**Kick-off: air-powered sack manipulator**

Packers of cement and fertiliser still move 50 kg sacks by hand. We want a column-mounted, hand-guided pneumatic arm with a sack gripper. Volume: 300 a year.

**Work**
- Payload: one 50 kg sack, up to 500 mm wide.
- 2 m column, 4 m greatest reach. Pallets stand 1.3 to 3 m from the column, all round it.
- Pick from a pallet deck at 150 mm and stack to 1.2 m with the operator on the floor. Fill hoppers with an edge at 1.9 m, worked from their own platform.
- 400 sacks a shift, 250 shifts a year, ten years, in abrasive dust.

**Handling and safety**
- A steady push of 50 N moves the arm, and it stays where it is left.
- The handles stand a 300 N pull.
- A burst hose must drop neither arm nor sack. A hanging sack must not be released by mistake.

**Site**
- Dry air at 7 bar, 8 at most, 300 normal litres a minute. No electricity.
- Concrete floors, which may be drilled.
- Customers re-lay their lines by forklift: under 350 kg complete, and a base within 1.7 x 1.3 m.
- The column must also fit existing jib-crane foundations: eight M16 studs on a 300 mm circle.

**Cost**
Works cost of 4,000 euros at most.

**Means**
We are a mid-sized lifting-gear maker with welding, machining, sawing and painting in house. Foundries, forges, sheet-metal shops, moulders, extruders, heat treaters and the usual pneumatics and bearing dealers are within reach.

## Design

**1. What one sack does at 4 m**
I allow 52 kg for gripper and hanger, so the tip carries 102 kg, or 1.0 kN. At 4 m that is 4.0 kN m on the column, and about 5 kN m with the arms' own weight. An elbow 2.5 m from the tip sees about 2.8 kN m. Ten years bring 400 x 250 x 10 = 1 million lifts.

**2. An arm that climbs above its column**
A straight jib with a trolley and hoist is simplest. But the column's top is 2.2 m above the floor, and the gripper needs 1.2 m from hanger to lips. The lips would stop at 1.0 m, below the 1.2 m stack.

So an inner arm swings on the column, an elbow frame turns at its end, and a boom pitches on the frame, 2,615 mm up. The lengths are 1,500 + 560 + 1,940 = 4,000 mm. A parallel linkage could keep the gripper upright, but a pinned hanger does that by gravity without a second tube.

**3. Staying upright under 350 kg**
The base is 1,100 mm deep, so the tip load acts 3.45 m outside its edge. Ballast on the column's axis would have to be 102 x 3.45 / 0.55 = 640 kg. I use an open channel frame instead, with one M16 anchor in each foot, loaded to about 3 kN. The anchors are drilled and tightened from above. The column bolts on by a flange with the 300 mm circle, so it also fits the old foundations.

**4. Tilt at the column head**
Two taper bearings in the hub could carry everything. Their load centres are only 70 mm apart, and the 65 mm spindle would see 5 kN m / 26,800 mm³ = 187 MPa beside a shoulder. Two rollers on a drop post, 367 mm lower, turn the moment into 5 / 0.367 = 13.6 kN of side force.

With the elbow turned toward one roller, that roller takes about 12 kN. I estimate 1,100 MPa of contact pressure, too much for plain pipe, so the rollers run on a renewable shrunk band of 42CrMo4. Eccentrics set them against it. With the elbow folded past about 70°, the load pulls outside the rollers' angle, and the taper bearings take up to 1.0 kN x 1.44 m = 1.4 kN m, or 54 MPa in the spindle. The 168 x 5 pipe sees 5 kN m / 101,000 mm³ = 49 MPa, and about 67 MPa beside its hand hole.

**5. An elbow that stays put**
A 40 mm pin held only from above would see 2.8 kN m / 6,280 mm³ = 446 MPa. A strut below holds its foot as well. The frame then works on the pin as a couple 0.3 m apart, 9.3 kN each way, and the worst bending is 9.3 kN x 75 mm, or 111 MPa at the lower bearing.

A leaning column lets the sack turn the elbow, with up to 44 N m by estimate. A slit acetal collar drags with 51 to 68 N m. Its die spring, pressed 15 mm at 72 N/mm, gives 1,080 N and changes little with wear. A brake would need a control.

**6. The lift cylinder**
With a sack and a level boom the pivot needs 108 kg x 9.81 x 1.94 m = 2,060 N m. A 100 mm bore gives 5,498 N at 7 bar, on a lever of 534 mm: 2,940 N m.

The top of the stroke is worst: 1,900 N m needed against 2,504, or 76%, and 78% with the cylinder's own weight. An 80 mm bore would give 1,600 there and fail. The 600 mm stroke swings the boom from -43° to +23°.

The boom is 50 x 50 x 4 tube. At the rod lugs it carries 1.0 kN x 0.615 m, about 63 MPa.

**7. A hand valve, because of the cost**
A balancing regulator would let the load float, but needs settings for empty and full, and more valves. A spring-centred lever valve fills and vents the cylinder directly. At 80 mm/s the piston takes 38 l/min at up to 5.5 bar, about 240 normal litres, and the tip rises at 0.29 m/s. A pilot-operated check valve in the cylinder's port holds the boom if the hose bursts.

**8. Jaws that get under a sack**
Two folded jaws, 600 mm long, end in lips that lie level when open and pass over a pallet's gaps. One 80 mm cylinder pulls a crosshead, whose links spread the jaws' levers. Its long body is also the gripper's neck.

At 4.5 bar it pulls 2,041 N. With the links 26° short of dead centre each lip gets about 800 N. Across the upper row of holes 240 mm of the 4 mm sheet is left, and sees about 210 MPa. The full 8 bar would bring about 375 MPa, past the yield of S355, so a reducer is needed. Even with it, S235 would leave almost no margin. The holes take 3.6 kg off the tip. But a million grips repeat the 210 MPa, and EN 1993-1-9 gives plate with holes about 113. The upper row must go, for 210 x 240 / 600 = 84 MPa and 1.3 kg more.

**9. Knowing that a sack hangs**
Lift pressure is a tempting signal. Empty, it already varies from 2.3 to 3.0 bar with the boom's angle, while 9 kg adds only 0.4 bar. So the gripper weighs itself: it hangs on a spring that carries it and 5 kg more. A heavier load sinks it up to 3 mm and shuts the jaws' opening line. A check valve keeps the jaws closed.

**10. Turning without winding up hoses**
Air rises inside the column to a rotary union, so the arm swings without end. The elbow folds to 168° each way, between buffers. The gripper turns 185° each way: a loose stop ring gives the lost motion that a plain stop lacks. Feed hose is 10 mm, narrowed to 8 mm in the loop over the elbow frame; working hose is 8 mm, pilots 4 mm.

**How it is made**
- Frames: sawn tube and channel with laser-cut plate, welded. Castings would need patterns and thicker, heavier walls.
- Housing, jaws, valve panel: laser-cut and bent sheet.
- Pins, hub, barrel, rollers: turned. The bearing seats in hub and barrel are bored after welding.
- Handles: bent tube.
- Swivel head and case: milled aluminium, for low tip mass.
- Bought: ISO cylinders, taper, ball and thrust bearings, bronze bushes, seals, rod ends, valves, fittings, service unit.

**Order of assembly**
1. Weld and machine the frames. Level and anchor the base, then bolt on the column.
2. Fit rollers, lower hub bearing and seal, and the elbow's bearings and seals to the arm, and lower it on. Add sleeve, upper bearing, locknut, union and cover.
3. Fit the elbow's collar and pin. Lower the frame on, add the strut from below, and set the nut.
4. Pin on boom and lift cylinder.
5. Build the gripper on a bench and hang it by one pin.
6. Run the hoses, set throttles and reducer, and test the interlock empty and with 9 kg.

For service, the track band, rollers and bushes can be replaced. A bleed button lets down a stranded boom.

**Check against the brief**
- 50 kg: met, at 78% of the cylinder's force at worst, before the check cylinder takes its share.
- 500 mm sack: met, the lips open to about 580 mm.
- 2 m column: met.
- 4 m reach: met with the boom level. At deck height it is about 3.5 m.
- Pallets at 1.3 to 3 m: met, from 1.08 m.
- 150 mm deck: met, the open lips come down to about 117 mm. As they swing shut on a deck they push the gripper up by about 40 mm; to be tested.
- 1.2 m stack: met in height, but missed for an operator on the floor: the controls then stand at 1.84 m. They pass 2 m near a level boom. Lever and button must move about 0.2 m down the handle, to 1.64 m; the hands' room above the opening jaws has to be worked out. Over the 150 mm deck they then stand at 1.64 - 1.05 = 0.59 m, where the operator has to stoop; both heights to be tried.
- 1.9 m hopper: met in height, the lips clear 2.1 m. The jaws let go only of a sack that rests on something, so the hopper needs a grate; the buyer has yet to agree.
- Ten years in dust: seals guard swing and elbow, but jaw bushes, links and slide bar run bare. Wipers for them and the welds' fatigue over a million lifts have to be worked out; life to be tested.
- 50 N push: missed by the sum. With the boom down at the deck the elbow's drag alone needs 68 / 1.99 = 34 N. The lean's 44 N m, reached 2.5 m out, are 44 x 1.99 / 2.5 = 35 N m there, and against them the push is (68 + 35) / 1.99 = 52 N. Column and inner arm must be stiffened until the lean's torque falls by a fifth, and the collar's spring eased by a fifth too, for 0.8 x 52 = 42 N; the added weight has to be worked out. The whole arm to be tested.
- Stays where left: missed at the swing, which has no drag and relies on a levelled base. It needs a slit collar like the elbow's, its torque worked out to suit the 50 N push. Swing and elbow to be tested.
- 300 N on the handles: met in the handle itself, about 160 of 235 MPa in the stays. Against the swivel's end stop the pull brings 300 x 0.4 = 120 N m, or 3.1 kN on 8 x 12 mm of rubber: missed, at 32 MPa. A solid stop must back the buffers; to be tested.
- Burst hose: covered by both check valves; to be tested.
- No release of a hanging sack: guarded from 9 kg up, not below; to be tested.
- Air: met, 240 of 300 litres at 7 bar. No electricity: met.
- Under 350 kg: estimated at 250 to 290 kg before the stiffer frame, the swing's collar and the check cylinder; to be weighed with them.
- Base: met, 1,480 x 1,100 mm. Forks fit under it, but unanchored it tips with the arm out, even empty: 52 x 3.45 = 179 kg m against at most 238 x 0.55 = 131. The folded arm needs a lock.
- Foundation circle: met, eight 18 mm holes on 300 mm. The column then stands 210 mm lower, and the lips clear 1.93 m, only 30 mm over the hopper before sag: a spacer under the flange has to be worked out.
- 4,000 euros: not costed; to be added up before release, changes included. Hand valve, unpowered joints, welded stock and standard cylinders serve it.
- Open hazard: if a sack tears, the boom rises, because the air shut in the lift cylinder expands. An oil-filled check cylinder beside it must keep that rise slow; its size, weight and the lift force it takes have to be worked out.

To the buyer: the model that follows doesn't yet have these changes. We won't release the arm without the check cylinder, the swing's collar, the stiffer frame, the lower controls, the changed jaws, the wipers, the spacer for old foundations, the swivel's solid stop and the arm's lock.

design.py (build123d, millimetres) builds the pieces and their assembly, and ends with product, the parts list, where each made piece names the folder of its shop programs. Its other words: bodies: what moves as one, the first standing still; joins: how the copies of a body hold; joints: a tree, each at 0 in the pose drawn; stops: copies that meet at the end of a range; loops: pins that close a linkage; followers: pushed along until they touch; springs: their two ends; cables: drawn only; order: each copy with the way it comes from, and how far; show: about six seconds of the product at work; stands: false if it is held, hung or bolted down; mounted: what a wall, door or bench holds; pushed: stays until it is moved on; carries: the load of its use; yearly: how many are made in a year; spec: the ratings, loads, sizes and flows of such a product; drives: what moves each axis; tools: tool points with their payload. Part 1 of 4:

FILE: design.py
"""Column-mounted pneumatic sack manipulator: 2 m column, 4 m reach, 50 kg."""

import math
from collections import namedtuple

from build123d import *


def sin(degrees):
    return math.sin(math.radians(degrees))


def cos(degrees):
    return math.cos(math.radians(degrees))


def tan(degrees):
    return math.tan(math.radians(degrees))


def angle_between(a, b, opposite):
    """The angle between the sides a and b of a triangle."""
    return math.degrees(math.acos((a * a + b * b - opposite * opposite) / (2 * a * b)))


# ---------------------------------------------------------------- pose and links
SWING, FOLD, PITCH, YAW = -36, -124, -13.5, -15  # arm from +x, elbow from straight, boom from level, gripper from +x
ARM_L, PIVOT_X, BOOM_L = 1500, 560, 1940  # together the reach
PIVOT_Z = 2615
PAYLOAD_KG = 50

# ---------------------------------------------------------------- stock and fits
Section = namedtuple("Section", "w h wall")
CHANNEL, RUNNER, CROSS_CHANNEL = Section(100, 48, 4), Section(100, 48, 8), Section(100, 48, 3)  # the two runners carry the column
FOOT_TUBE, ARM_TUBE, FRAME_TUBE, TUBE = Section(100, 100, 6), Section(50, 100, 5), Section(60, 60, 4), Section(50, 50, 4)
DROP_TUBE = Section(50, 50, 8)  # the rollers' load bends and twists it
CORNER = 1.5  # a hollow section's outer radius, in walls
CAP_T = 3  # plates that close the tubes' ends
RUN_FIT = 0.04  # comes off each pin, H8/f7, and off each spigot that centres a piece
SEAT_FIT = 0.02  # comes off a ball bearing's seat, N7, and off each journal on which a nut clamps the inner rings, g6
PRESS_FIT = 0.04  # goes onto each pin that is pressed in, H7/s6, and comes off a taper bearing's seat, P7
DOWEL_FIT = 0.03  # comes off each hole that a dowel is pressed into
SHRINK_FIT = 0.08  # goes onto the seat of the track band, which is put on hot
WELD_FIT = 0.4  # comes off each sleeve that is welded in
LEAD_IN = 1
CLOSE_HOLE, ROLLER_BOLT_L, STRUT_BOLT_L = 12.2, 100, 80  # the M12 bolts of rollers and strut
CLEARANCE = {4: 4.5, 6: 6.6, 8: 9, 10: 11, 12: 13, 16: 18}

# ---------------------------------------------------------------- bought units
Taper = namedtuple("Taper", "bore od t b cup r roller n angle lean apex s")
SWING_BEARING = Taper(65, 100, 23, 23, 17.5, 1.5, 8.2, 26, 17, 15.48, -138.13, 154.55)  # ISO 355 32013
ELBOW_BEARING = Taper(40, 68, 19, 19, 14.5, 1, 6.6, 22, 13.86, 12.36, -114.3, 126.16)  # ISO 355 32008
Ring = namedtuple("Ring", "bore od w")
ROLLER_BEARING, THRUST_BEARING = Ring(20, 47, 18), Ring(20, 35, 10)  # 4204 and 51104
SWING_SEAL, ELBOW_SEAL = Ring(80, 100, 10), Ring(50, 68, 8)  # DIN 3760 A
LOCKNUT, LOCKNUT_PITCH = Ring(65, 85, 12), 2  # M65 x 2
LOCKNUT_SCREW, LOCKNUT_SCREW_TURN = (6, 10), 45  # it locks the nut, from between two slots
SHIM, PIVOT_SHIM = Ring(20, 28, 2), Ring(25, 40, 1)  # DIN 988, and a bronze thrust washer
Bush = namedtuple("Bush", "bore od length flange t")
BUSH, SWIVEL_BUSH, PIVOT_BUSH = Bush(20, 26, 20, 32, 3), Bush(20, 26, 16, 32, 3), Ring(25, 32, 25)  # ISO 2795
LINK_BUSH = Ring(16, 18, 10)  # ISO 3547
Clip = namedtuple("Clip", "d t groove slot lug")
CLIP, LINK_CLIP = Clip(20, 1.2, 19, 1.3, 4), Clip(16, 1, 15.2, 1.1, 3.7)  # DIN 471
HUB_CLIP = Clip(100, 3, 103.5, 3.15, 9.2)  # DIN 472
Hex = namedtuple("Hex", "flats head nut")
HEX = {4: Hex(7, 2.8, 3.2), 8: Hex(13, 5.3, 6.8), 10: Hex(16, 6.4, 8.4), 12: Hex(18, 7.5, 10.8), 16: Hex(24, 10, 14.8), 20: Hex(30, 12.5, 18)}
WASHER = {12: Ring(13, 24, 2.5), 16: Ring(17, 30, 3), 20: Ring(21, 37, 3)}
EYE_WASHER = Ring(21, 50, 6)  # DIN 6340
FORK_WASHER, DRAG_WASHER = Ring(10.5, 30, 2.5), Ring(8.4, 21, 4)  # ISO 7093 and DIN 7349
PORT_RING = Ring(21, 26, 1.5)  # DIN 7603 A
BUTTON_HEAD = {4: (7.6, 2.2), 6: (10.5, 3.3)}
Port = namedtuple("Port", "d pitch length flats")
G18, G14, G38, G12 = Port(9.73, 0.907, 6, 14), Port(13.16, 1.337, 7, 16), Port(16.66, 1.337, 8, 20), Port(20.96, 1.814, 9, 24)  # ISO 228
Air = namedtuple("Air", "bore stroke stop_tube side cap square collar nose shoulder thread port")
LIFT = Air(100, 600, 40, 112, 48, 89, 55, 38, 51, 40, G12)  # ISO 15552
GRIP = Air(80, 100, 170, 94, 43, 72, 45, 34, 71, 70, G38)  # ISO 15552
PISTON_L, ROD_D, CUSHION_D, CUSHION_L = 42, 25, 34, 18
CUSHION_SCREW, CUSHION_PITCH = (8, 8), 0.75
FINE_D, FINE_PITCH, THIN_NUT_H = 20, 1.5, 10  # M20 x 1.5: piston rods, rod ends, pins, stem and union
FINE_RELIEF_D, FINE_RELIEF_L = 17.6, 3
ROD_END_L, ROD_END_DEPTH, BALL_W, BALL_D = 77, 33, 25, 34.93  # ISO 12240-4 K, 20 mm
CLEVIS_L, CLEVIS_T, CLEVIS_GAP, CLEVIS_W = 41, 12, 60, 110  # ISO 15552 MP2
BUFFER_D, BUFFER_H, BUFFER_EDGE, BUFFER_THREAD, BUFFER_STUD = 30, 20, 2, 8, 20
PILOT_HOSE, HOSE, FEED_HOSE = 4, 8, 10
Fitting = namedtuple("Fitting", "port tube body rise reach")  # push-in elbows
VALVE_ELBOW, FEED_ELBOW = Fitting(G14, HOSE, 15, 15.5, 23.5), Fitting(G14, FEED_HOSE, 18, 16.5, 27)
JAW_CONTROL, HOLDING_VALVE = Fitting(G38, HOSE, 15, 16, 23.5), Fitting(G12, HOSE, 20, 16, 26)
PILOT_ELBOW, PILOT_TIER = Fitting(G14, PILOT_HOSE, 11, 13, 20), 14  # a pilot socket lies so far above the main one
UNION_L, INSERT = 44, 14

# ---------------------------------------------------------------- base
BASE_W, BASE_D = 1480, 1100
BASE_TOP = FOOT_TUBE.h + CHANNEL.w
RAIL_X, RAIL_Y, RAIL_Z = BASE_W / 2 - CHANNEL.h, BASE_D / 2 - CHANNEL.h, BASE_TOP - CHANNEL.w / 2  # the webs' backs
RUNNER_X, CROSS_Y = 167, 200
CROSS_L = RAIL_X - RUNNER_X
DIAPHRAGM_Y, DIAPHRAGM_T, DIAPHRAGM_GAP = 100, 6, 2  # they hold the seat, so that no weld crosses the runners' flanges
FOOT_L, FOOT_INSET = 100, 20
ANCHOR_D, ANCHOR_ACCESS, ANCHOR_IN = CLEARANCE[16], 36, 22  # M16 floor anchors, drilled and tightened from above, inside the rails
BOSS_D, BOSS_T, BOSS_THREAD = 46, 15, 20
FLANGE_D, FLANGE_T, SEAT_T = 380, 12, 10
SEAT_BORE = 140  # in seat and flange; it drains the column
BOLT_CIRCLE, BOLTS, FLANGE_BOLT_L = 300, 8, 60
BOLT_PLACES = [(BOLT_CIRCLE / 2 * cos(360 * (k + 0.5) / BOLTS), BOLT_CIRCLE / 2 * sin(360 * (k + 0.5) / BOLTS)) for k in range(BOLTS)]
RUNNER_BOLT = BOLT_PLACES[0]

# ---------------------------------------------------------------- column and swing joint
COLUMN_H, COLUMN_D, COLUMN_WALL, COLUMN_CAP_T = 2000, 168, 5, 14
COLUMN_FOOT, COLUMN_TOP = BASE_TOP + SEAT_T + FLANGE_T, BASE_TOP + COLUMN_H
TRACK_LOW, TRACK_WALL = 1830, 6  # above this seam, which is dressed flush, the column is a turned head
REGISTER_D, REGISTER_L = COLUMN_D - 2 * COLUMN_WALL, 5  # the cap's spigot
COLUMN_L, TRACK_L = TRACK_LOW - COLUMN_FOOT, COLUMN_TOP - COLUMN_CAP_T + REGISTER_L - TRACK_LOW
GUSSET_W, GUSSET_H, GUSSET_T, GUSSET_LAND, GUSSETS = 88, 160, 8, 6, 4
SERVICE_TURN, SERVICE_Z, GROMMET_Z, GROMMET_D = -10, 1300, 1480, 50  # air inlet and hand hole behind the column
SERVICE_PLATE, SERVICE_HOLES, SERVICE_EAR_T = (120, 40, 6), 92, 3
SPIGOT_D, SPIGOT_L, SPINDLE_H, SPINDLE_BORE, UNION_TAP_L = 70, 25, 100, FINE_D - FINE_PITCH, 16
HUB_D, HUB_GAP, HUB_LAND, HUB_FLAT = 150, 2, 6, 68  # the flat stands out round the arm, for its bead
HUB_LOW, HUB_H = COLUMN_TOP + HUB_GAP, ARM_TUBE.h + 2 * HUB_LAND
HUB_TOP = HUB_LOW + HUB_H
HUB_SEATS = (38, 61)  # the outer rings' backs, each against a circlip in the plain bore
SPINDLE_SHOULDER = HUB_GAP + HUB_SEATS[0] - SWING_BEARING.t
LOCKNUT_Z = HUB_GAP + HUB_SEATS[1] + SWING_BEARING.t
HUB_GROOVES = (HUB_SEATS[0] + HUB_CLIP.t - HUB_CLIP.slot, HUB_SEATS[1] - HUB_CLIP.t)  # their lower walls
HUB_PLUG, HUB_PLUG_Z = (10, 10), LOCKNUT_Z + LOCKNUT.w / 2 - HUB_GAP  # a key reaches the locknut's screw through this hole
SWING_SLEEVE = Ring(66, 74, HUB_SEATS[1] - HUB_SEATS[0] + 2 * (SWING_BEARING.t - SWING_BEARING.b))  # between the inner rings, faced to suit
SPINDLE_RELIEF = (62, 82, 86)  # diameter, from, to
COVER_D, COVER_T, COVER_CIRCLE, COVER_SCREWS, COVER_TAP_L = 144, 4, 130, 4, 14
ROTOR_D, ROTOR_FLATS, ROTOR_H, ROTOR_PLAY = 30, 26, 55, 0.8  # the cover drops over the rotary union and turns it by its flats

# ---------------------------------------------------------------- inner arm
ARM_LOW = HUB_LOW + HUB_LAND
ARM_TOP = ARM_LOW + ARM_TUBE.h
ARM_TO = ARM_L - 37  # the sawn end, before it is coped
KNEE_X, BRACE_SLOPE = 1160, 16
KNEE_Z = ARM_LOW - TUBE.h / 2
DROP_X, DROP_LOW = 123, 1836
DROP_L = ARM_LOW - DROP_LOW
BRACE_L = (KNEE_X - DROP_X - TUBE.w / 2) / cos(BRACE_SLOPE)
TRACK = Ring(168.5, 175, 56)  # a renewable band of heat-treated steel; a roller presses on it with up to 12 kN, 1100 MPa
TRACK_COLLAR, TRACK_RELIEF = (171, 5), 5  # the band's shoulder, and the undercut above it
ROLLER_D, ROLLER_H, ROLLER_SPREAD = 65, 44, 45
ROLLER_RIB_D, ROLLER_CROWN = 42, 0.06  # the crown keeps the load off the tread's edges
ROLLER_X, ROLLER_Y = (TRACK.od + ROLLER_D) / 2 * cos(ROLLER_SPREAD), (TRACK.od + ROLLER_D) / 2 * sin(ROLLER_SPREAD)
YOKE_Z, YOKE_T, YOKE_EAR, YOKE_GAP = 1840, 10, 26, 3
YOKE_ROOM, CLAMP_BUSH = 2, Ring(CLOSE_HOLE, 20, 14)  # the welded yokes stand so much wider than the eccentric; a bush slides in the lower one and takes that up
ECCENTRIC_THROW, ECCENTRIC_HEX, ECCENTRIC_PLAY = 2, (24, 11), 0.5  # a spanner on the hexagon sets each roller against the column
ECCENTRIC_L = ECCENTRIC_HEX[1] + ROLLER_H + SHIM.w + ECCENTRIC_PLAY
AXLE_X, AXLE_Y = ROLLER_X + ECCENTRIC_THROW * sin(ROLLER_SPREAD), ROLLER_Y - ECCENTRIC_THROW * cos(ROLLER_SPREAD)  # at mid setting
ROLLER_Z = YOKE_Z + YOKE_T + YOKE_ROOM + ECCENTRIC_HEX[1]
TRACK_Z = ROLLER_Z + (ROLLER_H - TRACK.w) / 2
TRACK_RING, TRACK_SPIGOT = Ring(144, REGISTER_D, 80), (REGISTER_D - 1, 15)  # it backs the wall where the rollers run, and the seam below
BARREL_D, BARREL_H, BARREL_LOW = 85, 205, ARM_LOW - TUBE.h - 5
BARREL_NIPPLE_Z = 110
BARREL_BORE, BARREL_SEAT = 61, 29
STOP_D, STOP_H, STOP_Z = 30, 22, ARM_LOW + ARM_TUBE.h / 2  # the buffers' bosses, behind the arm and the post

# ---------------------------------------------------------------- elbow frame
POST_X, POST_LOW, POST_TOP = 460, 2040, 2645
POST_BACK, POST_FRONT = POST_X - FRAME_TUBE.w / 2, POST_X + FRAME_TUBE.w / 2
UPPER_LOW, SOCKET_L = 2360, 74  # a solid socket for the elbow pin ends the upper member; its seam is dressed flush
SOCKET_SINK_D, SET_SCREW = 43, (8, 10)
UPPER_TOP = UPPER_LOW + FRAME_TUBE.h
TIE_SLOPE, TIE_TOE, TIE_LAND = 26, 28, 3  # the toe lies behind the elbow's axis
TIE_L = (POST_BACK + TIE_TOE) / cos(TIE_SLOPE) - (TUBE.h / 2 - TIE_LAND) * tan(TIE_SLOPE)
STRUT_Z, STRUT_FROM, STRUT_END, STRUT_BOLT_X = 2075, 10, 480, 448
STRUT_SLEEVE = Ring(CLOSE_HOLE, 22, FRAME_TUBE.w - 2 * FRAME_TUBE.wall - 0.1)  # faced to suit the post's inside
STRUT_SINK_D = 27  # takes the sleeve's bead, which is dressed flush
NOTCH_W, NOTCH_R = TUBE.w + 1, 4.5
NOTCH_H = STRUT_Z + NOTCH_W / 2 - POST_LOW
EYE, EYE_Z = Ring(38, 50, 88), STRUT_Z - TUBE.h / 2 - 3
CONE_LOW = BARREL_LOW + BARREL_SEAT - ELBOW_BEARING.t  # the inner rings' backs
CONE_HIGH = BARREL_LOW + BARREL_H - BARREL_SEAT + ELBOW_BEARING.t
SPACER_H = CONE_LOW - EYE_Z - EYE.w
PIN_SEAT_L, PIN_WAIST_D, PIN_RAMP, PIN_SPIGOT_L = 24, 39, 4, 58
PIN_STEP, PIN_THREAD, PIN_TIP, PIN_END, PIN_TIP_D = 2140, 2050, 2013, 2000, 14  # heights on the elbow pin
DRAG = Ring(84, 104, 20)  # a slit collar drags on a bare, turned track on the barrel with 51 to 68 N m; a sack turns the elbow with up to 44
DRAG_OVERSIZE = 1.5  # acetal sheet to EN 15860 comes up to this much thicker, and anchor and track leave room for it
DRAG_Z, DRAG_TRACK_L = BARREL_LOW + BARREL_H - DRAG_OVERSIZE - DRAG.w, DRAG_OVERSIZE + DRAG.w + 1
DRAG_TURN, DRAG_EARS, DRAG_SLIT, DRAG_BOLT_R, DRAG_BOLT_L = 205, (69, 60), 8, 58, 140  # the ears by reach and width
DRAG_FILLET = 10  # at the roots of the ears and the tail
DRAG_SPRING, DRAG_SPRING_FREE = Ring(10, 20, 49), 64  # 1080 N as fitted; a millimetre of warmth or wear costs 7% of it
DRAG_ANCHOR_X, DRAG_TAIL_W, DRAG_SLOT = 68, 32, (20, 16.2)  # the collar floats on its anchor
DRAG_ANCHOR, DRAG_ANCHOR_FLANGE = Ring(8.5, 16, UPPER_LOW - DRAG_Z), (24, 1.7)
CHEEK_T, CHEEK_NOSE, CHEEK_DOWN, CHEEK_R = 8, 54, 42, 16
CHEEK_UP = POST_TOP + CAP_T - PIVOT_Z
PIVOT_GRIP, PIVOT_HEAD, PIVOT_THREAD_L = FRAME_TUBE.w + 2 * CHEEK_T, (36, 6), 31
GREASE_WAY, GREASE_OUTLET, NIPPLE_TAP_L = 5, 3, 9
HEEL_X, HEEL_Z = 612, 2064  # the lift cylinder's rear pin
HEEL_R, HEEL_T, HEEL_W, HEEL_SCREW_X = 24, 10, 48, 518
HEEL_FLARE = 15  # the lugs' top edges rise to the post, where long beads take the cylinder's reversing moment
HEEL_SLEEVE = Ring(BUSH.od, 34, CLEVIS_GAP - 2 * BUSH.t - 1)

# ---------------------------------------------------------------- boom
BOOM_TAIL, BOOM_NOSE, HANGER_DROP = 30, 28, 5
BOOM_SLEEVE = Ring(PIVOT_BUSH.od, 40, FRAME_TUBE.w - 2 * PIVOT_SHIM.w - 0.4)  # it stands out of the boom for its beads, and leaves this end play
MOUTH_D, MOUTH_HOLES = 38, (-16, 2, 20)  # the hanger swings in this slot
LUG_X, LUG_DROP, LUG_R, LUG_T, LUG_RAKE = 1325, 75, 28, 10, 13
SPACER_RING = Ring(20.2, 27, 8)  # beside the hanger's ball, and between each roller's bearings
GUIDE_X, GUIDE_W, GUIDE_T, GUIDE_BEND, GUIDE_ANGLES, GUIDE_LEGS = 1868, 30, 3, 4, (50, 140), (54, 96)
BOOM_TIES, ARM_TIES = (225, 745, 1270, 1830), (450, 900)

# ---------------------------------------------------------------- hanger and gripper; heights from the hanger's pin
HOUSING_TOP, HOUSING_W, HOUSING_D, HOUSING_H, HOUSING_T, HOUSING_BEND = -650, 424, 400, 200, 4, 8
FLOOR_Z, FLOOR_T = HOUSING_TOP + 2 * GRIP.cap + PISTON_L + GRIP.stop_tube + GRIP.stroke, 5  # a plate on the grip cylinder's rear cap
CASE_LOW, CASE_H, CASE_BORE = FLOOR_Z + FLOOR_T, 75, 52
HEAD_LOW, HEAD_H, HEAD_CORNER = CASE_LOW + CASE_H, 40, 9
HEAD_TOP = HEAD_LOW + HEAD_H
HEAD_POCKET, HEAD_SPIGOT_L = (47, 26), 3
HEAD_COUNTERBORE, HEAD_SCREW_L = (17, 15), 120
Coil = namedtuple("Coil", "wire od turns free fitted")
LOAD_SPRING, LOAD_SHIM = Coil(5, 45, 5, 77, 48), Ring(35, 45, 2)  # 20 N/mm, shimmed to carry the empty gripper, the interlock's plunger and 5 kg more
WEIGH_TRAVEL = 3  # with a load the gripper sinks so far, onto the spring seat's neck
SPRING_SEAT, SPRING_SEAT_RECESS = Ring(20, CASE_BORE - 0.2, 18), (THRUST_BEARING.od + 1, 2)
SPRING_SEAT_NECK = Ring(22, 33, LOAD_SPRING.fitted + LOAD_SHIM.w - WEIGH_TRAVEL)
SPRING_Z = HEAD_LOW + HEAD_POCKET[1] - LOAD_SHIM.w - LOAD_SPRING.fitted
THRUST_Z = SPRING_Z - SPRING_SEAT.w + SPRING_SEAT_RECESS[1]
STRIKER_D, STRIKER_L, STRIKER_FROM, STRIKER_Z = 8, 50, 14, SPRING_Z - SPRING_SEAT.w / 2  # a dowel in the spring seat holds the interlock open
STRIKER_SLOT = (STRIKER_D + WEIGH_TRAVEL + 1.3, STRIKER_D + 0.3)
STEM_TOP, STEM_HEAD = -47, (34, 24)
STEM_SEAT = THRUST_Z - THRUST_BEARING.w
LOCK_PIN, LOCK_PIN_Z, LOCK_PIN_TURN = Ring(3.6, 6, 26), -58, SWING + FOLD - YAW  # through rod end and stem, which are drilled together
FINGER_D, FINGER_L, FINGER_REACH, FINGER_Z = 12, 40, 25, CASE_LOW + 10  # a hardened dowel in the stem's head
FINGER_TURN, RING_TURN = 150, 35  # it turns so far each way, and then takes the stop ring along to a rubber buffer
STOP_RING, RING_LUG_R, RING_TAB, RING_PLAY = Ring(CASE_BORE, 68, 15), 18, (10, 42.5), 0.3  # the tab by width and reach
TAB_GROOVE_R, TAB_GROOVE_W, TAB_GROOVE_TURN = 38, 10, 112  # the buffers lie in its ends
SWIVEL_BUFFER = Ring(70, 2 * TAB_GROOVE_R + TAB_GROOVE_W, 12)  # gripper and sack at 50 degrees a second squeeze it by a fifth, with about 20 N m
SHEET_CORNER = 8  # on corners that hands and sacks meet
BLANK_SCREWS = [(x, y) for x in (-185, 185) for y in (110, 160)]  # they shut the tapped holes for attachments
WRAP_LOW, WRAP_TOP, WRAP_T, WRAP_TIE_Z = HOUSING_TOP + GRIP.cap, -200, 2, -258
WRAP_WINDOW, WRAP_HOSE_X = (52, 92), -31  # at the back, round the interlock and the upper port
APRON_H, APRON_T, APRON_GAP, APRON_SLOT = 126, 2, 0.5, (-150, -79, 90)  # the slot: from, to, high; a finger has 25 mm on each side of the lever
HINGE_Y, HINGE_Z = 150, -817
HINGE_BORE = 12
JAW_HUB = Ring(25, 35, 330)
HINGE_SPACER = Ring(20.2, 30, (HOUSING_W - JAW_HUB.w) / 2 - HOUSING_T - BUSH.t - 0.5)
JAW_HUB_SEAT = 20
JAW_W, SHOULDER_W, FLAP_W, JAW_T, JAW_BEND = 600, 424, 280, 4, 8
FLAP_SLOPE, JAW_ANGLES = 17, (45, 33, 90)  # the open lips lie level, and ride over the gaps of a pallet
JAW_LEGS = (95, 110, 220, 36)  # flap, shoulder, face and lip
JAW_HOLE, JAW_PITCH, JAW_FIRST_ROW, SHOULDER_HOLES, FACE_HOLES = 72, 108, 60, 4, (2, 5)
RIB_T, RIB_DEPTH, RIB_TOE = 6, 30, 12
STOP_LEVER_T, STOP_LEVER_TIP, STOP_LEVER_UP, STOP_LEVER_FOOT = 8, 16, 95, (28, 104)
STOP_LEVER_BACK, STOP_LEVER_BELLY = (60, 44), (116, 36)
STOP_BUSH = Ring(10.5, 20, 30)
STOP_OUT = 96  # the cylinder's end stops the open jaw with the bush 25 mm off the apron, which catches it only if a link is off
LEVER_L, LEVER_FOOT, LEVER_T, LINK_L, LINK_R, LINK_T, LINK_PLAY = 135, 24, LINK_BUSH.w, 120, 17, 8, 0.5  # the stroke ends 26 degrees short of dead centre, with the lips 95 mm apart and about 800 N on each at most
CROSSHEAD, CROSSHEAD_BORE = (30, 86, 30), 20.25
CROSSHEAD_PIN_Y, CROSSHEAD_PIN_DROP = 26, CROSSHEAD[2] / 2
LINK_GRIP = CROSSHEAD[0] + 2 * (LINK_PLAY + LINK_T)
GRIP_OUT = 87  # the rest of the stroke opens the lips to 580 mm
CROSSHEAD_TOP = HOUSING_TOP - GRIP.shoulder - GRIP_OUT
SLIDE_BAR, FORK_X, FORK_PLAY = (180, 32, 12), 80, 0.3  # a bar under the crosshead runs in two forks, and keeps side loads off the rod
FORK_T, FORK_H, FORK_ROOT, FORK_TIP, FORK_CROWN, FORK_R = 4, 210, 130, 62, 77, 7
FORK_HOLES = [(30, 0), (150, -30), (150, 30)]  # they hold it while its slot is milled
FORK_DROP, FORK_BOLT_DROP, FORK_BOLT_Y, FORK_BOLT_HOLE = 8, 40, 45, 14  # wide holes let each fork be set on the bar before it is clamped
TOP_RIB_T, TOP_RIB_DEPTHS = 4, (64, 36)  # two ribs run under the housing's top from apron to apron, and carry the forks
HANDLE_D, HANDLE_WALL, HANDLE_Y, HANDLE_TOP, HANDLE_LOW, HANDLE_R = 25, 2, -290, -527, -785, 85
BAR_D, BAR_Z, BAR_DEPTH, BAR_R, BAR_GAP = 22, -678, 105, 50, 7
STAY_T, STAY_W, STAY_Z, STAY_BOLTS = 6, 30, -715, (-170, -110)
HANDLE_X = HOUSING_W / 2 + STAY_T + HANDLE_D / 2
PANEL_W, PANEL_H, PANEL_TOP_D, PANEL_T, PANEL_Y = 240, 140, 40, 3, -190
VALVE_D, NECK_HOLE = 30, 25
LIFT_VALVE_AT, JAW_VALVE_AT = (-87, -565), (80, -565)
LIFT_VALVE_BODY, JAW_VALVE_BODY = (-21, 67, -40, 18), (-23, 30, -70, 22)  # left, right, low, high
LIFT_VALVE_SCREWS, JAW_VALVE_SCREWS = ((44, -12), (54, 10)), ((-13, -59), (18, -49))
LIFT_VALVE_PORTS = {"R": (-7, 0), "P": (19, 0), "A": (45, 0), "B": (45, -26)}
JAW_VALVE_PORTS = {"B": (-10, 8), "A": (16, 8), "P": (-10, -25), "R": (16, -25)}
LEVER_THROW, BUTTON_THROW = 15, 5
MANIFOLD, MANIFOLD_X, MANIFOLD_SCREWS, MANIFOLD_PORTS = (104, 24, 22), -30, (-46, 22), (-28, -2, 36)
MANIFOLD_Y = PANEL_Y + 21
INTERLOCK, PLUNGER_D, PLUNGER_L, PLUNGER_OUT = (44, 24, 32), 10, 20, 9  # on the back of the swivel's case
INTERLOCK_Z = STRIKER_Z - STRIKER_D / 2 - PLUNGER_OUT
INTERLOCK_PORTS, INTERLOCK_SCREWS = {"out": (-13, -20), "in": (13, -20)}, ((-15, -5), (15, -5))  # across, and down from its top
INTERLOCK_TAP_L = 13


# ---------------------------------------------------------------- linkages
def air_length(unit):
    """From the front to the rear mounting face."""
    return 2 * unit.cap + PISTON_L + unit.stop_tube + unit.stroke


HEEL_ARM = math.hypot(HEEL_X - PIVOT_X, HEEL_Z - PIVOT_Z)
LUG_ARM, LUG_ANGLE = math.hypot(LUG_X, LUG_DROP), -math.degrees(math.atan2(LUG_DROP, LUG_X))
LIFT_RUN, LIFT_RISE = PIVOT_X + LUG_ARM * cos(PITCH + LUG_ANGLE) - HEEL_X, PIVOT_Z + LUG_ARM * sin(PITCH + LUG_ANGLE) - HEEL_Z
LIFT_SPAN, LIFT_SLOPE = math.hypot(LIFT_RUN, LIFT_RISE), math.degrees(math.atan2(LIFT_RISE, LIFT_RUN))
LIFT_OUT = LIFT_SPAN - (CLEVIS_L + air_length(LIFT) + LIFT.shoulder + THIN_NUT_H + ROD_END_L)


def boom_rise(travel):
    """Degrees that the boom rises as the lift rod goes out by travel."""
    return angle_between(HEEL_ARM, LUG_ARM, LIFT_SPAN + travel) - angle_between(HEEL_ARM, LUG_ARM, LIFT_SPAN)


def fold_limit(carrier, struck):
    """Degrees from straight at which a buffer on the side of one tube meets the side of the other."""
    along, out = POST_X - BUFFER_D / 2 + BUFFER_EDGE, carrier.w / 2 + STOP_H + BUFFER_H - BUFFER_EDGE
    return 180 - math.degrees(math.atan2(out, along) + math.asin((struck.w / 2 + BUFFER_EDGE) / math.hypot(along, out)))


def lever_angle(pull):
    """A jaw's drive lever from the outward level, with the crosshead drawn up by pull."""
    out, up = CROSSHEAD_PIN_Y - HINGE_Y, CROSSHEAD_TOP - CROSSHEAD_PIN_DROP + pull - HINGE_Z
    return math.degrees(math.atan2(up, out)) % 360 - angle_between(LEVER_L, math.hypot(out, up), LINK_L)


LEVER_OPEN = lever_angle(0)
GRIP_RANGE = (GRIP_OUT - GRIP.stroke, GRIP_OUT)
JAW_RANGE = [LEVER_OPEN - lever_angle(pull) for pull in GRIP_RANGE]

# ---------------------------------------------------------------- sketches that many pieces share
UP, DOWN = (Align.CENTER, Align.CENTER, Align.MIN), (Align.CENTER, Align.CENTER, Align.MAX)
ALONG_X, ALONG_Y = (0, 90, 0), (90, 0, 0)


def box_section(tube):
    with BuildSketch(Plane.YZ, mode=Mode.PRIVATE) as section:
        RectangleRounded(tube.w, tube.h, CORNER * tube.wall)
        RectangleRounded(tube.w - 2 * tube.wall, tube.h - 2 * tube.wall, (CORNER - 1) * tube.wall, mode=Mode.SUBTRACT)
    return section.sketch


def channel_section(channel=CHANNEL):
    with BuildSketch(Plane.YZ, mode=Mode.PRIVATE) as section:
        Rectangle(channel.w, channel.h, align=(Align.CENTER, Align.MIN))
        with Locations((0, channel.wall)):
            Rectangle(channel.w - 2 * channel.wall, channel.h, align=(Align.CENTER, Align.MIN), mode=Mode.SUBTRACT)
    return section.sketch


def annulus(bore, od, plane=Plane.XY):
    with BuildSketch(plane, mode=Mode.PRIVATE) as ring:
        Circle(od / 2)
        Circle(bore / 2, mode=Mode.SUBTRACT)
    return ring.sketch


def hexagon(flats, z=0):
    with BuildSketch(Plane.XY.offset(z), mode=Mode.PRIVATE) as outline:
        RegularPolygon(flats / 2, 6, major_radius=False)
    return outline.sketch


def half_section(outside, inside=()):
    """To revolve about z: steps of (diameter, from, to), less those inside."""
    with BuildSketch(Plane.XZ, mode=Mode.PRIVATE) as section:
        for steps, mode in ((outside, Mode.ADD), (inside, Mode.SUBTRACT)):
            for d, a, b in steps:
                with Locations((0, min(a, b))):
                    Rectangle(d / 2, abs(b - a), align=Align.MIN, mode=mode)
    return section.sketch


def half_outline(*points):
    """To revolve about z: corners of (radius, height)."""
    with BuildSketch(Plane.XZ, mode=Mode.PRIVATE) as section:
        Polygon(*points, align=None)
    return section.sketch


def rims(piece, *places):
    """The circular edges at these (diameter, height)."""
    circles = piece.edges().filter_by(GeomType.CIRCLE)
    return [e for e in circles for d, z in places if abs(2 * e.radius - d) + (e.arc_center - Vector(0, 0, z)).length < 1e-3]


def corners(sketch, *places):
    return [sketch.vertices().sort_by_distance((*place, 0))[0] for place in places]


Strip = namedtuple("Strip", "legs angles t radius")  # straight lengths, and the bends between them


def leg_planes(strip):
    """For each leg of a bent strip, the plane of its outer face, from where the leg begins."""
    planes, reach = [Plane.XY], strip.radius + strip.t
    for leg, angle in zip(strip.legs, strip.angles):
        planes.append(Plane(planes[-1].location * Pos(leg, 0, reach) * Rot(0, -angle, 0) * Pos(0, 0, -reach)))
    return planes


def strip_section(strip):
    planes = leg_planes(strip)

    def spot(k, x, z):
        point = planes[k].from_local_coords((x, 0, z))
        return point.X, point.Z

    with BuildSketch(Plane.XZ, mode=Mode.PRIVATE) as section:
        with BuildLine():
            for z in (0, strip.t):
                for k, leg in enumerate(strip.legs):
                    Line(spot(k, 0, z), spot(k, leg, z))
                    if k < len(strip.angles):
                        RadiusArc(spot(k, leg, z), spot(k + 1, 0, z), z - strip.radius - strip.t)
            Line(spot(0, 0, 0), spot(0, 0, strip.t))
            Line(spot(-1, strip.legs[-1], 0), spot(-1, strip.legs[-1], strip.t))
        make_face()
    return section.sketch


def strip_corners(piece, strip, width, first=False):
    """The two edges across the sheet at a strip's last end, or at its first."""
    plane, x = (Plane.XY, 0) if first else (leg_planes(strip)[-1], strip.legs[-1])
    return [piece.edges().sort_by_distance(plane.from_local_coords((x, y, strip.t / 2)))[0] for y in (-width / 2, width / 2)]


JAW = Strip(JAW_LEGS, JAW_ANGLES, JAW_T, JAW_BEND)
HOUSING_KNEE = HOUSING_T + HOUSING_BEND
HOUSING = Strip((HOUSING_H - HOUSING_KNEE, HOUSING_W - 2 * HOUSING_KNEE, HOUSING_H - HOUSING_KNEE), (90, 90), HOUSING_T, HOUSING_BEND)
PANEL = Strip((PANEL_H - 2 * PANEL_T, PANEL_TOP_D - 2 * PANEL_T), (90,), PANEL_T, PANEL_T)
GUIDE_SLOPE, GUIDE_RETURN = GUIDE_ANGLES[0], 180 - GUIDE_ANGLES[1]
GUIDE_LIFT = GUIDE_T * cos(GUIDE_SLOPE)  # the rear leg stands on its inner edge
GUIDE_KNEE = GUIDE_LIFT + GUIDE_LEGS[0] * sin(GUIDE_SLOPE) - (GUIDE_BEND + GUIDE_T) * (cos(GUIDE_SLOPE) + cos(GUIDE_RETURN))
GUIDE = Strip((*GUIDE_LEGS, GUIDE_KNEE / sin(GUIDE_RETURN)), GUIDE_ANGLES, GUIDE_T, GUIDE_BEND)


# ================================================================ base
def make_end_rail():
    with BuildPart() as rail:
        extrude(channel_section(), BASE_W)
    return rail.part


def make_side_rail():
    with BuildPart() as rail:
        extrude(channel_section(), 2 * RAIL_Y)
    return rail.part


RUNNER_HOLES = [(RAIL_Y + side * RUNNER_BOLT[1], RUNNER.w / 2, RUNNER_X - RUNNER_BOLT[0]) for side in (-1, 1)]


def make_runner():
    with BuildPart() as runner:
        extrude(channel_section(RUNNER), 2 * RAIL_Y)
        with Locations(*RUNNER_HOLES):
            Cylinder(CLEARANCE[16] / 2, 3 * RUNNER.wall, rotation=ALONG_Y, mode=Mode.SUBTRACT)
    return runner.part


def make_cross_member():
    with BuildPart() as member:
        extrude(channel_section(CROSS_CHANNEL), CROSS_L)
    return member.part


def make_diaphragm():
    """Welded between the runners' webs; its tongue rises between their flanges to the seat."""
    with BuildPart() as diaphragm:
        with BuildSketch():
            Rectangle(2 * (RUNNER_X - RUNNER.wall), RUNNER.w - 2 * (RUNNER.wall + DIAPHRAGM_GAP))
            Rectangle(2 * (RUNNER_X - RUNNER.h - DIAPHRAGM_GAP), RUNNER.w / 2, align=(Align.CENTER, Align.MIN))
        extrude(amount=DIAPHRAGM_T)
    return diaphragm.part


def make_foot():
    """Levelled on shims before its anchor is tightened."""
    with BuildPart() as foot:
        extrude(box_section(FOOT_TUBE), FOOT_L / 2, both=True)
        with Locations((0, ANCHOR_IN, 0)):
            Cylinder(ANCHOR_D / 2, FOOT_TUBE.h, align=DOWN, mode=Mode.SUBTRACT)
            Cylinder(ANCHOR_ACCESS / 2, FOOT_TUBE.h, align=UP, mode=Mode.SUBTRACT)
    return foot.part


def make_corner_boss():
    with BuildPart() as boss:
        extrude(annulus(BOSS_THREAD, BOSS_D), BOSS_T)
    return boss.part


def bolted_disc(thickness):
    with BuildPart() as disc:
        extrude(annulus(SEAT_BORE, FLANGE_D), thickness)
        with Locations(*BOLT_PLACES):
            Hole(CLEARANCE[16] / 2)
    return disc.part


def make_seat():
    return bolted_disc(SEAT_T)


# ================================================================ column
def make_flange():
    return bolted_disc(FLANGE_T)


def make_column():
    with BuildPart() as column:
        extrude(annulus(COLUMN_D - 2 * COLUMN_WALL, COLUMN_D), COLUMN_L)
        with Locations((0, COLUMN_D / 2, GROMMET_Z - COLUMN_FOOT)):
            Cylinder(GROMMET_D / 2, GROMMET_D, rotation=ALONG_Y, mode=Mode.SUBTRACT)
    return column.part


def make_gusset():
    with BuildPart() as gusset:
        with BuildSketch() as outline:
            Polygon((0, 0), (GUSSET_W, 0), (GUSSET_W, GUSSET_LAND), (GUSSET_LAND, GUSSET_H), (0, GUSSET_H), align=None)
            chamfer(corners(outline, (0, 0)), GUSSET_T)  # clears the pipe's bead
        extrude(amount=GUSSET_T)
    return gusset.part


TRACK_SHOULDER = TRACK_Z - TRACK_LOW


def make_column_head():
    """The track band's seat, which is turned true to the spindle after welding, and the registers of cap and track ring."""
    (collar, high), seat, top = TRACK_COLLAR, TRACK.bore + SHRINK_FIT, TRACK_SHOULDER + TRACK.w
    with BuildPart() as head:
        outside = [(COLUMN_D, 0, TRACK_L), (collar, TRACK_SHOULDER - high, TRACK_SHOULDER), (seat, TRACK_SHOULDER + TRACK_RELIEF, top)]
        revolve(half_section(outside, [(COLUMN_D - 2 * TRACK_WALL, 0, TRACK_L), (REGISTER_D, 0, TRACK_RING.w), (REGISTER_D, TRACK_L - REGISTER_L - 1, TRACK_L)]))
        chamfer(rims(head, (REGISTER_D, 0), (REGISTER_D, TRACK_L)), LEAD_IN / 2)
    return head.part


def make_track_band():
    return sleeve(TRACK)


def make_track_ring():
    """Its origin is the seam between column and head."""
    seat, (spigot, long) = TRACK_RING.od - RUN_FIT, TRACK_SPIGOT
    with BuildPart() as ring:
        revolve(half_section([(spigot, -long, 0), (seat, 0, TRACK_RING.w)], [(TRACK_RING.bore, -long, TRACK_RING.w)]))
        chamfer(rims(ring, (spigot, -long), (seat, TRACK_RING.w)), LEAD_IN / 2)
    return ring.part


def make_column_cap():
    spigot = REGISTER_D - RUN_FIT
    with BuildPart() as cap:
        revolve(half_section([(spigot, 0, REGISTER_L), (COLUMN_D, REGISTER_L, COLUMN_CAP_T)], [(SPIGOT_D, 0, COLUMN_CAP_T)]))
        chamfer(rims(cap, (spigot, 0), (SPIGOT_D, COLUMN_CAP_T)), LEAD_IN / 2)
    return cap.part


def make_spindle():
    """Hollow, for the supply hose; welded from under the cap."""
    journal, spigot, (relief, a, b) = SWING_BEARING.bore - SEAT_FIT, SPIGOT_D - RUN_FIT, SPINDLE_RELIEF
    with BuildPart() as spindle:
        outside = [(spigot, -SPIGOT_L, 0), (SWING_SEAL.bore, 0, SPINDLE_SHOULDER), (journal, SPINDLE_SHOULDER, a), (relief, a, b), (LOCKNUT.bore, b, SPINDLE_H)]
        revolve(half_section(outside, [(SPINDLE_BORE, -SPIGOT_L, SPINDLE_H), (FINE_D, SPINDLE_H - UNION_TAP_L, SPINDLE_H)]))
        chamfer(rims(spindle, (spigot, -SPIGOT_L), (SWING_SEAL.bore, SPINDLE_SHOULDER), (LOCKNUT.bore, SPINDLE_H)), 1.5 * LEAD_IN)
        fillet(rims(spindle, (journal, SPINDLE_SHOULDER)), SWING_BEARING.r)
    return spindle.part


def make_swing_sleeve():
    """Its length sets the bearings, so that the locknut can be drawn tight."""
    return make_ring(SWING_SLEEVE)


def make_service_plate():
    with BuildPart() as plate:
        with BuildSketch():
            RectangleRounded(*SERVICE_PLATE[:2], SERVICE_PLATE[2])
        extrude(amount=SERVICE_PLATE[2])
        with GridLocations(SERVICE_HOLES, 0, 2, 1):
            Hole(6 / 2)  # M6
    return plate.part


# ================================================================ inner arm
COVER_PLACES = [(COVER_CIRCLE / 2 * cos(360 * (k + 0.5) / COVER_SCREWS), COVER_CIRCLE / 2 * sin(360 * (k + 0.5) / COVER_SCREWS)) for k in range(COVER_SCREWS)]


HUB_PLUG_SEAT = Plane((0, HUB_D / 2, HUB_PLUG_Z), x_dir=(1, 0, 0), z_dir=(0, 1, 0))


def make_hub():
    """Its one plain bore takes both bearings and the seal, so that it can be bored from the top in the welded arm."""
    seat = SWING_BEARING.od - PRESS_FIT
    with BuildPart() as hub:
        revolve(half_section([(HUB_D, 0, HUB_H)], [(seat, 0, HUB_H), *[(HUB_CLIP.groove, z, z + HUB_CLIP.slot) for z in HUB_GROOVES]]))
        chamfer(rims(hub, (seat, 0), (seat, HUB_H), (HUB_D, 0), (HUB_D, HUB_H)), LEAD_IN)
        with Locations(*[(x, y, HUB_H) for x, y in COVER_PLACES]):
            Hole(6 / 2, COVER_TAP_L)  # M6
        with Locations(HUB_PLUG_SEAT):
            Hole(HUB_PLUG[0] / 2, HUB_D / 4)  # M10
        split(bisect_by=Plane.YZ.offset(HUB_FLAT), keep=Keep.BOTTOM)
    return hub.part


def rotor_outline(play=0):
    with BuildSketch(mode=Mode.PRIVATE) as outline:
        Circle((ROTOR_D + play) / 2)
        Rectangle(ROTOR_FLATS + play, 2 * ROTOR_D, mode=Mode.INTERSECT)
    return outline.sketch


def make_hub_cover():
    with BuildPart() as cover:
        Cylinder(COVER_D / 2, COVER_T, align=UP)
        split(bisect_by=Plane.YZ.offset(HUB_FLAT), keep=Keep.BOTTOM)
        extrude(rotor_outline(ROTOR_PLAY), COVER_T, mode=Mode.SUBTRACT)
        with Locations(*COVER_PLACES):
            Hole(CLEARANCE[6] / 2)
    return cover.part


def make_arm_tube():
    with BuildPart() as tube:
        extrude(box_section(ARM_TUBE), ARM_TO - HUB_FLAT)
        with Locations((ARM_L - HUB_FLAT, 0, 0)):
            Hole(BARREL_D / 2)  # cope
    return tube.part


def mitred_tube(length, start, end):
    """Between two saw cuts that lean by start and end, top toward +x."""
    with BuildPart() as tube:
        extrude(box_section(TUBE), length + TUBE.h, both=True)
        split(bisect_by=Plane((0, 0, 0), z_dir=(cos(start), 0, -sin(start))))
        split(bisect_by=Plane((length, 0, 0), z_dir=(-cos(end), 0, sin(end))))
    return tube.part


def make_under_rail():
    with BuildPart() as rail:
        add(mitred_tube(ARM_TO - KNEE_X, -BRACE_SLOPE / 2, 0))
        with Locations((ARM_L - KNEE_X, 0, 0)):
            Hole(BARREL_D / 2)  # cope
    return rail.part


def make_brace():
    return mitred_tube(BRACE_L, BRACE_SLOPE, BRACE_SLOPE / 2)


def make_drop_post():
    with BuildPart() as post:
        extrude(box_section(DROP_TUBE), DROP_L)
    return post.part


def tube_cap(tube):
    with BuildPart() as cap:
        with BuildSketch():
            RectangleRounded(tube.w, tube.h, CORNER * tube.wall)
        extrude(amount=CAP_T)
    return cap.part


def make_drop_post_cap():
    return tube_cap(DROP_TUBE)


def make_yoke(hole=CLOSE_HOLE):
    """Holds the two rollers that run on the column; its origin is the column's axis."""
    back, half = DROP_X + DROP_TUBE.w / 2, DROP_TUBE.w / 2 + WELD_FIT
    ear_x, ear_y = ROLLER_X - YOKE_EAR, ROLLER_Y + YOKE_EAR
    with BuildPart() as yoke:
        with BuildSketch() as outline:
            Polygon((ear_x, -ear_y), (ROLLER_X + YOKE_EAR, -ear_y), (back, -2 * half), (back, 2 * half), (ROLLER_X + YOKE_EAR, ear_y), (ear_x, ear_y), align=None)
            fillet(outline.vertices().filter_by(lambda v: v.X < back - 1), YOKE_EAR - 2)
            Circle(TRACK.od / 2 + YOKE_GAP, mode=Mode.SUBTRACT)
            with Locations((back, 0)):
                RectangleRounded(2 * DROP_TUBE.w, 2 * half, CORNER * DROP_TUBE.wall, mode=Mode.SUBTRACT)
        extrude(amount=YOKE_T)
        with Locations((AXLE_X, AXLE_Y), (AXLE_X, -AXLE_Y)):
            Hole(hole / 2)
    return yoke.part


def make_lower_yoke():
    return make_yoke(CLAMP_BUSH.od)


def make_clamp_bush():
    return sleeve(CLAMP_BUSH, RUN_FIT)


def make_roller():
    seat, deep, edge = ROLLER_BEARING.od - SEAT_FIT, ROLLER_BEARING.w, ROLLER_D / 2 - ROLLER_CROWN
    with BuildPart() as roller:
        with BuildSketch(Plane.XZ):
            with BuildLine():
                Polyline((edge, LEAD_IN), (edge - LEAD_IN, 0), (0, 0), (0, ROLLER_H), (edge - LEAD_IN, ROLLER_H), (edge, ROLLER_H - LEAD_IN))
                ThreePointArc((edge, ROLLER_H - LEAD_IN), (ROLLER_D / 2, ROLLER_H / 2), (edge, LEAD_IN))
            make_face()
        revolve()
        revolve(half_section([(seat, 0, deep), (ROLLER_RIB_D, 0, ROLLER_H), (seat, ROLLER_H - deep, ROLLER_H)]), mode=Mode.SUBTRACT)
        chamfer(rims(roller, (seat, 0), (seat, ROLLER_H)), LEAD_IN / 2)
    return roller.part


def make_roller_eccentric():
    """Carries a roller's bearings; its bolt draws it up against the upper yoke."""
    (flats, high), journal = ECCENTRIC_HEX, ROLLER_BEARING.bore - SEAT_FIT
    with BuildPart() as eccentric:
        extrude(hexagon(flats), high)
        Cylinder(journal / 2, ECCENTRIC_L, align=UP)
        chamfer(rims(eccentric, (journal, ECCENTRIC_L)), LEAD_IN / 2)
        with Locations((ECCENTRIC_THROW, 0)):
            Hole(CLOSE_HOLE / 2)
    return eccentric.part


PIN_HEAD_STEP, PIN_HEAD_H, PIN_PLAY, PIN_NOSE = 8, 4, 0.6, 3


def clip_groove(clip, grip):
    """From and to, below the face that the pin starts at."""
    return -grip - PIN_PLAY, -grip - PIN_PLAY - clip.slot

def headed_pin(clip, grip, pressed):
    """Over size for the length that is pressed in, under its head."""
    shank, head, (a, b) = clip.d - RUN_FIT, clip.d + PIN_HEAD_STEP, clip_groove(clip, grip)
    with BuildPart() as pin:
        revolve(half_section([(head, 0, PIN_HEAD_H), (clip.d + PRESS_FIT, -pressed, 0), (shank, a, -pressed), (clip.groove, b, a), (shank, b - PIN_NOSE, b)]))
        chamfer(rims(pin, (head, PIN_HEAD_H), (shank, b - PIN_NOSE)), LEAD_IN)
    return pin.part


def plain_pin(clip, grip, bore=0):
    """With a circlip at each end."""
    shank, (a, b) = clip.d - RUN_FIT, clip_groove(clip, grip)
    with BuildPart() as pin:
        revolve(half_section([(shank, clip.slot, clip.slot + PIN_NOSE), (clip.groove, 0, clip.slot), (shank, a, 0), (clip.groove, b, a), (shank, b - PIN_NOSE, b)]))
        chamfer(rims(pin, (shank, clip.slot + PIN_NOSE), (shank, b - PIN_NOSE)), LEAD_IN)
        if bore:
            Hole(bore / 2)
    return pin.part


NIPPLE_SEAT = Plane((0, -BARREL_D / 2, BARREL_NIPPLE_Z), x_dir=(1, 0, 0), z_dir=(0, -1, 0))


def make_barrel():
    seat = ELBOW_BEARING.od - PRESS_FIT
    with BuildPart() as barrel:
        outside = [(BARREL_D, 0, BARREL_H - DRAG_TRACK_L), (DRAG.bore, 0, BARREL_H)]
        revolve(half_section(outside, [(seat, 0, BARREL_SEAT), (BARREL_BORE, 0, BARREL_H), (seat, BARREL_H - BARREL_SEAT, BARREL_H)]))
        chamfer(rims(barrel, (seat, 0), (seat, BARREL_H)), LEAD_IN)
        chamfer(rims(barrel, (DRAG.bore, BARREL_H)), LEAD_IN / 2)
        with Locations(NIPPLE_SEAT):
            Hole(6 / 2, BARREL_D / 4)  # M6
    return barrel.part


def make_stop_boss():
    with BuildPart() as boss:
        extrude(annulus(BUFFER_THREAD, STOP_D), STOP_H)
    return boss.part


# ================================================================ elbow frame
def make_post():
    """Lies along x from its foot; the strut enters by the notch."""
    with BuildPart() as post:
        extrude(box_section(FRAME_TUBE), POST_TOP - POST_LOW)
        with BuildSketch():
            RectangleRounded(2 * NOTCH_H, NOTCH_W, NOTCH_R)
        extrude(amount=FRAME_TUBE.h, mode=Mode.SUBTRACT)
        with Locations((STRUT_Z - POST_LOW, 0, POST_X - STRUT_BOLT_X)):
            Cylinder(STRUT_SLEEVE.bore / 2, FRAME_TUBE.w, rotation=ALONG_Y, mode=Mode.SUBTRACT)
    return post.part


def make_upper_member():
    with BuildPart() as member:
        extrude(box_section(FRAME_TUBE), POST_BACK - SOCKET_L / 2)
        with Locations((DRAG_ANCHOR_X - SOCKET_L / 2, 0, 0)):
            Cylinder(8 / 2, FRAME_TUBE.h, align=DOWN, mode=Mode.SUBTRACT)  # M8
    return member.part


def make_elbow_socket():
    """Its origin is the mouth that rests on the pin's collar."""
    with BuildPart() as socket:
        Box(SOCKET_L, FRAME_TUBE.w, FRAME_TUBE.h, align=UP)
        fillet(socket.edges().filter_by(Axis.X), CORNER * FRAME_TUBE.wall)
        with Locations(-Plane.XY):
            CounterSinkHole(ELBOW_BEARING.bore / 2, SOCKET_SINK_D / 2, counter_sink_angle=90)
        with Locations((0, 0, FRAME_TUBE.h / 2)):
            Cylinder(SET_SCREW[0] / 2, FRAME_TUBE.w, rotation=ALONG_Y, align=UP, mode=Mode.SUBTRACT)  # M8
    return socket.part


DRAG_AXIS = Rot(0, 0, DRAG_TURN) * Pos(DRAG_BOLT_R, 0, DRAG.w / 2) * Rot(*ALONG_Y)  # of the bolt, in the collar


def make_drag_collar():
    """Its tail rides on an anchor under the upper member; a bolt on a die spring draws its ears together."""
    with BuildPart() as collar:
        with BuildSketch() as outline:
            Circle(DRAG.od / 2)
            Rectangle(*DRAG_EARS, rotation=DRAG_TURN, align=(Align.MIN, Align.CENTER))
            with Locations((DRAG_ANCHOR_X / 2, 0)):
                SlotCenterToCenter(DRAG_ANCHOR_X + DRAG_SLOT[0] - DRAG_SLOT[1], DRAG_TAIL_W)
            fillet(outline.vertices().sort_by_distance((0, 0, 0))[:4], DRAG_FILLET)
            Circle(DRAG.bore / 2, mode=Mode.SUBTRACT)
            Rectangle(DRAG.od, DRAG_SLIT, rotation=DRAG_TURN, align=(Align.MIN, Align.CENTER), mode=Mode.SUBTRACT)
            with Locations((DRAG_ANCHOR_X, 0)):
                SlotOverall(*DRAG_SLOT, mode=Mode.SUBTRACT)
        extrude(amount=DRAG.w)
        with Locations(DRAG_AXIS):
            Cylinder(CLEARANCE[8] / 2, DRAG.od, mode=Mode.SUBTRACT)
    return collar.part


def make_drag_anchor():
    """Takes the screw's clamping force, so that none goes through the acetal."""
    (bore, od, high), (flange, thick) = DRAG_ANCHOR, DRAG_ANCHOR_FLANGE
    with BuildPart() as anchor:
        revolve(half_section([(od, 0, high), (flange, high - thick, high)], [(bore, 0, high)]))
        chamfer(rims(anchor, (od, 0)), LEAD_IN / 2)
    return anchor.part


def make_tie():
    with BuildPart() as tie:
        add(mitred_tube(TIE_L, 0, TIE_SLOPE))
        split(bisect_by=Plane((0, 0, TUBE.h / 2 - TIE_LAND), z_dir=(sin(TIE_SLOPE), 0, cos(TIE_SLOPE))))  # the scarf that lies on the upper member
    return tie.part


def make_frame_cap():
    return tube_cap(FRAME_TUBE)


PIN_HEIGHTS = [z - UPPER_LOW for z in (CONE_HIGH, PIN_STEP, PIN_THREAD, PIN_TIP, PIN_END)]
PIN_WAIST = (CONE_LOW + PIN_SEAT_L - UPPER_LOW, CONE_HIGH - PIN_SEAT_L - UPPER_LOW)


def make_elbow_pin():
    """Its origin is the collar's face under the socket; the nut on its foot sets the bearings' play."""
    journal, foot = ELBOW_BEARING.bore - SEAT_FIT, EYE.bore - RUN_FIT
    (collar, step, thread, tip, end), (low, high) = PIN_HEIGHTS, PIN_WAIST
    with BuildPart() as pin:
        revolve(half_section([(journal, step, PIN_SPIGOT_L), (ELBOW_SEAL.bore, collar, 0), (foot, thread, step),
                              (FINE_RELIEF_D, thread - FINE_RELIEF_L, thread), (FINE_D, tip, thread - FINE_RELIEF_L), (PIN_TIP_D, end, tip)]))
        revolve(half_outline((foot / 2, step), (journal / 2, step), (journal / 2, step + PIN_RAMP)), mode=Mode.SUBTRACT)
        revolve(half_outline((journal / 2, low), (PIN_WAIST_D / 2, low + PIN_RAMP), (PIN_WAIST_D / 2, high - PIN_RAMP), (journal / 2, high)), mode=Mode.SUBTRACT)
        chamfer(rims(pin, (journal, PIN_SPIGOT_L), (ELBOW_SEAL.bore, collar), (foot, thread), (FINE_D, tip), (PIN_TIP_D, end)), LEAD_IN)
        fillet(rims(pin, (journal, 0), (journal, collar)), ELBOW_BEARING.r)
    return pin.part


def sleeve(ring, fit=0):
    with BuildPart() as bush:
        extrude(annulus(ring.bore, ring.od - fit), ring.w)
        chamfer(bush.edges().filter_by(GeomType.CIRCLE), LEAD_IN / 2)
    return bush.part


ELBOW_SPACER = Ring(ELBOW_BEARING.bore + 0.1, ELBOW_SEAL.bore, SPACER_H)


def make_elbow_spacer():
    return sleeve(ELBOW_SPACER)


def make_strut():
    with BuildPart() as strut:
        extrude(box_section(TUBE), STRUT_END - STRUT_FROM)
        with Locations((-STRUT_FROM, 0, 0)):
            Hole(EYE.od / 2)  # cope
        with Locations(*[Plane((STRUT_BOLT_X - STRUT_FROM, side * TUBE.w / 2, 0), z_dir=(0, side, 0)) for side in (-1, 1)]):
            CounterSinkHole(STRUT_SLEEVE.od / 2, STRUT_SINK_D / 2, TUBE.w / 2, counter_sink_angle=90)
    return strut.part


def make_strut_sleeve():
    """Keeps the bolt from crushing the tubes."""
    return sleeve(STRUT_SLEEVE, WELD_FIT)


def make_strut_eye():
    return sleeve(EYE)


def make_cheek():
    """Its origin is the boom's pivot."""
    with BuildPart() as cheek:
        with BuildSketch() as outline:
            with Locations((POST_BACK - PIVOT_X, -CHEEK_DOWN)):
                Rectangle(PIVOT_X - POST_BACK + CHEEK_NOSE, CHEEK_DOWN + CHEEK_UP, align=Align.MIN)
            fillet(outline.vertices().group_by(Axis.X)[-1], CHEEK_R)
            fillet(outline.vertices().group_by(Axis.X)[0], CHEEK_T / 2)
        extrude(amount=CHEEK_T)
        Hole(PIVOT_BUSH.bore / 2)
    return cheek.part


PIVOT_SHANK = PIVOT_GRIP + 0.5  # the nut clamps its washer on the shoulder, and leaves the boom free
PIVOT_RELIEF = (-PIVOT_SHANK - WASHER[FINE_D].w / 2 - FINE_RELIEF_L, -PIVOT_SHANK - WASHER[FINE_D].w / 2)


def make_pivot_pin():
    """Pressed into the cheek under its head."""
    shank, (head, high), end = PIVOT_BUSH.bore - RUN_FIT, PIVOT_HEAD, -PIVOT_SHANK - PIVOT_THREAD_L
    with BuildPart() as pin:
        outside = [(head, 0, high), (PIVOT_BUSH.bore + PRESS_FIT, -CHEEK_T, 0), (shank, -PIVOT_SHANK, 0), (FINE_D, PIVOT_RELIEF[1], 0), (FINE_RELIEF_D, end, 0), (FINE_D, end, PIVOT_RELIEF[0])]
        revolve(half_section(outside, [(6, high - NIPPLE_TAP_L, high), (GREASE_WAY, -PIVOT_GRIP / 2 - GREASE_OUTLET, high)]))
        chamfer(rims(pin, (head, high), (FINE_D, end)), LEAD_IN)
        chamfer(rims(pin, (shank, -PIVOT_SHANK)), LEAD_IN / 2)
        with Locations((0, 0, -PIVOT_GRIP / 2)):
            Cylinder(GREASE_OUTLET / 2, shank, rotation=ALONG_Y, mode=Mode.SUBTRACT)
    return pin.part


def make_heel_lug():
    """Its origin is the lift cylinder's rear pin."""
    reach = HEEL_X - POST_FRONT
    top = HEEL_R / cos(HEEL_FLARE) + reach * tan(HEEL_FLARE)
    with BuildPart() as lug:
        with BuildSketch():
            Polygon((-reach, -HEEL_R), (0, -HEEL_R), (HEEL_R * sin(HEEL_FLARE), HEEL_R * cos(HEEL_FLARE)), (-reach, top), align=None)
            Circle(HEEL_R)
        extrude(amount=HEEL_T)
        Hole(HEEL_SLEEVE.od / 2)
        with Locations((HEEL_SCREW_X - HEEL_X, 0)):
            Hole(6 / 2)  # M6, for an earthing strap
    return lug.part


def make_heel_sleeve():
    return sleeve(HEEL_SLEEVE, WELD_FIT)


def make_heel_pin():
    return plain_pin(CLIP, CLEVIS_W)


# ================================================================ boom
def make_boom():
    with BuildPart() as boom:
        extrude(box_section(TUBE), BOOM_TAIL + BOOM_L + BOOM_NOSE)
        for x, z, d in ((0, 0, BOOM_SLEEVE.od), (BOOM_L, -HANGER_DROP, CLIP.d)):
            with Locations((BOOM_TAIL + x, 0, z)):
                Cylinder(d / 2, TUBE.w, rotation=ALONG_Y, mode=Mode.SUBTRACT)
        with Locations(*[(BOOM_TAIL + BOOM_L + x, 0, 0) for x in MOUTH_HOLES]):
            Cylinder(MOUTH_D / 2, TUBE.h, align=DOWN, mode=Mode.SUBTRACT)
    return boom.part
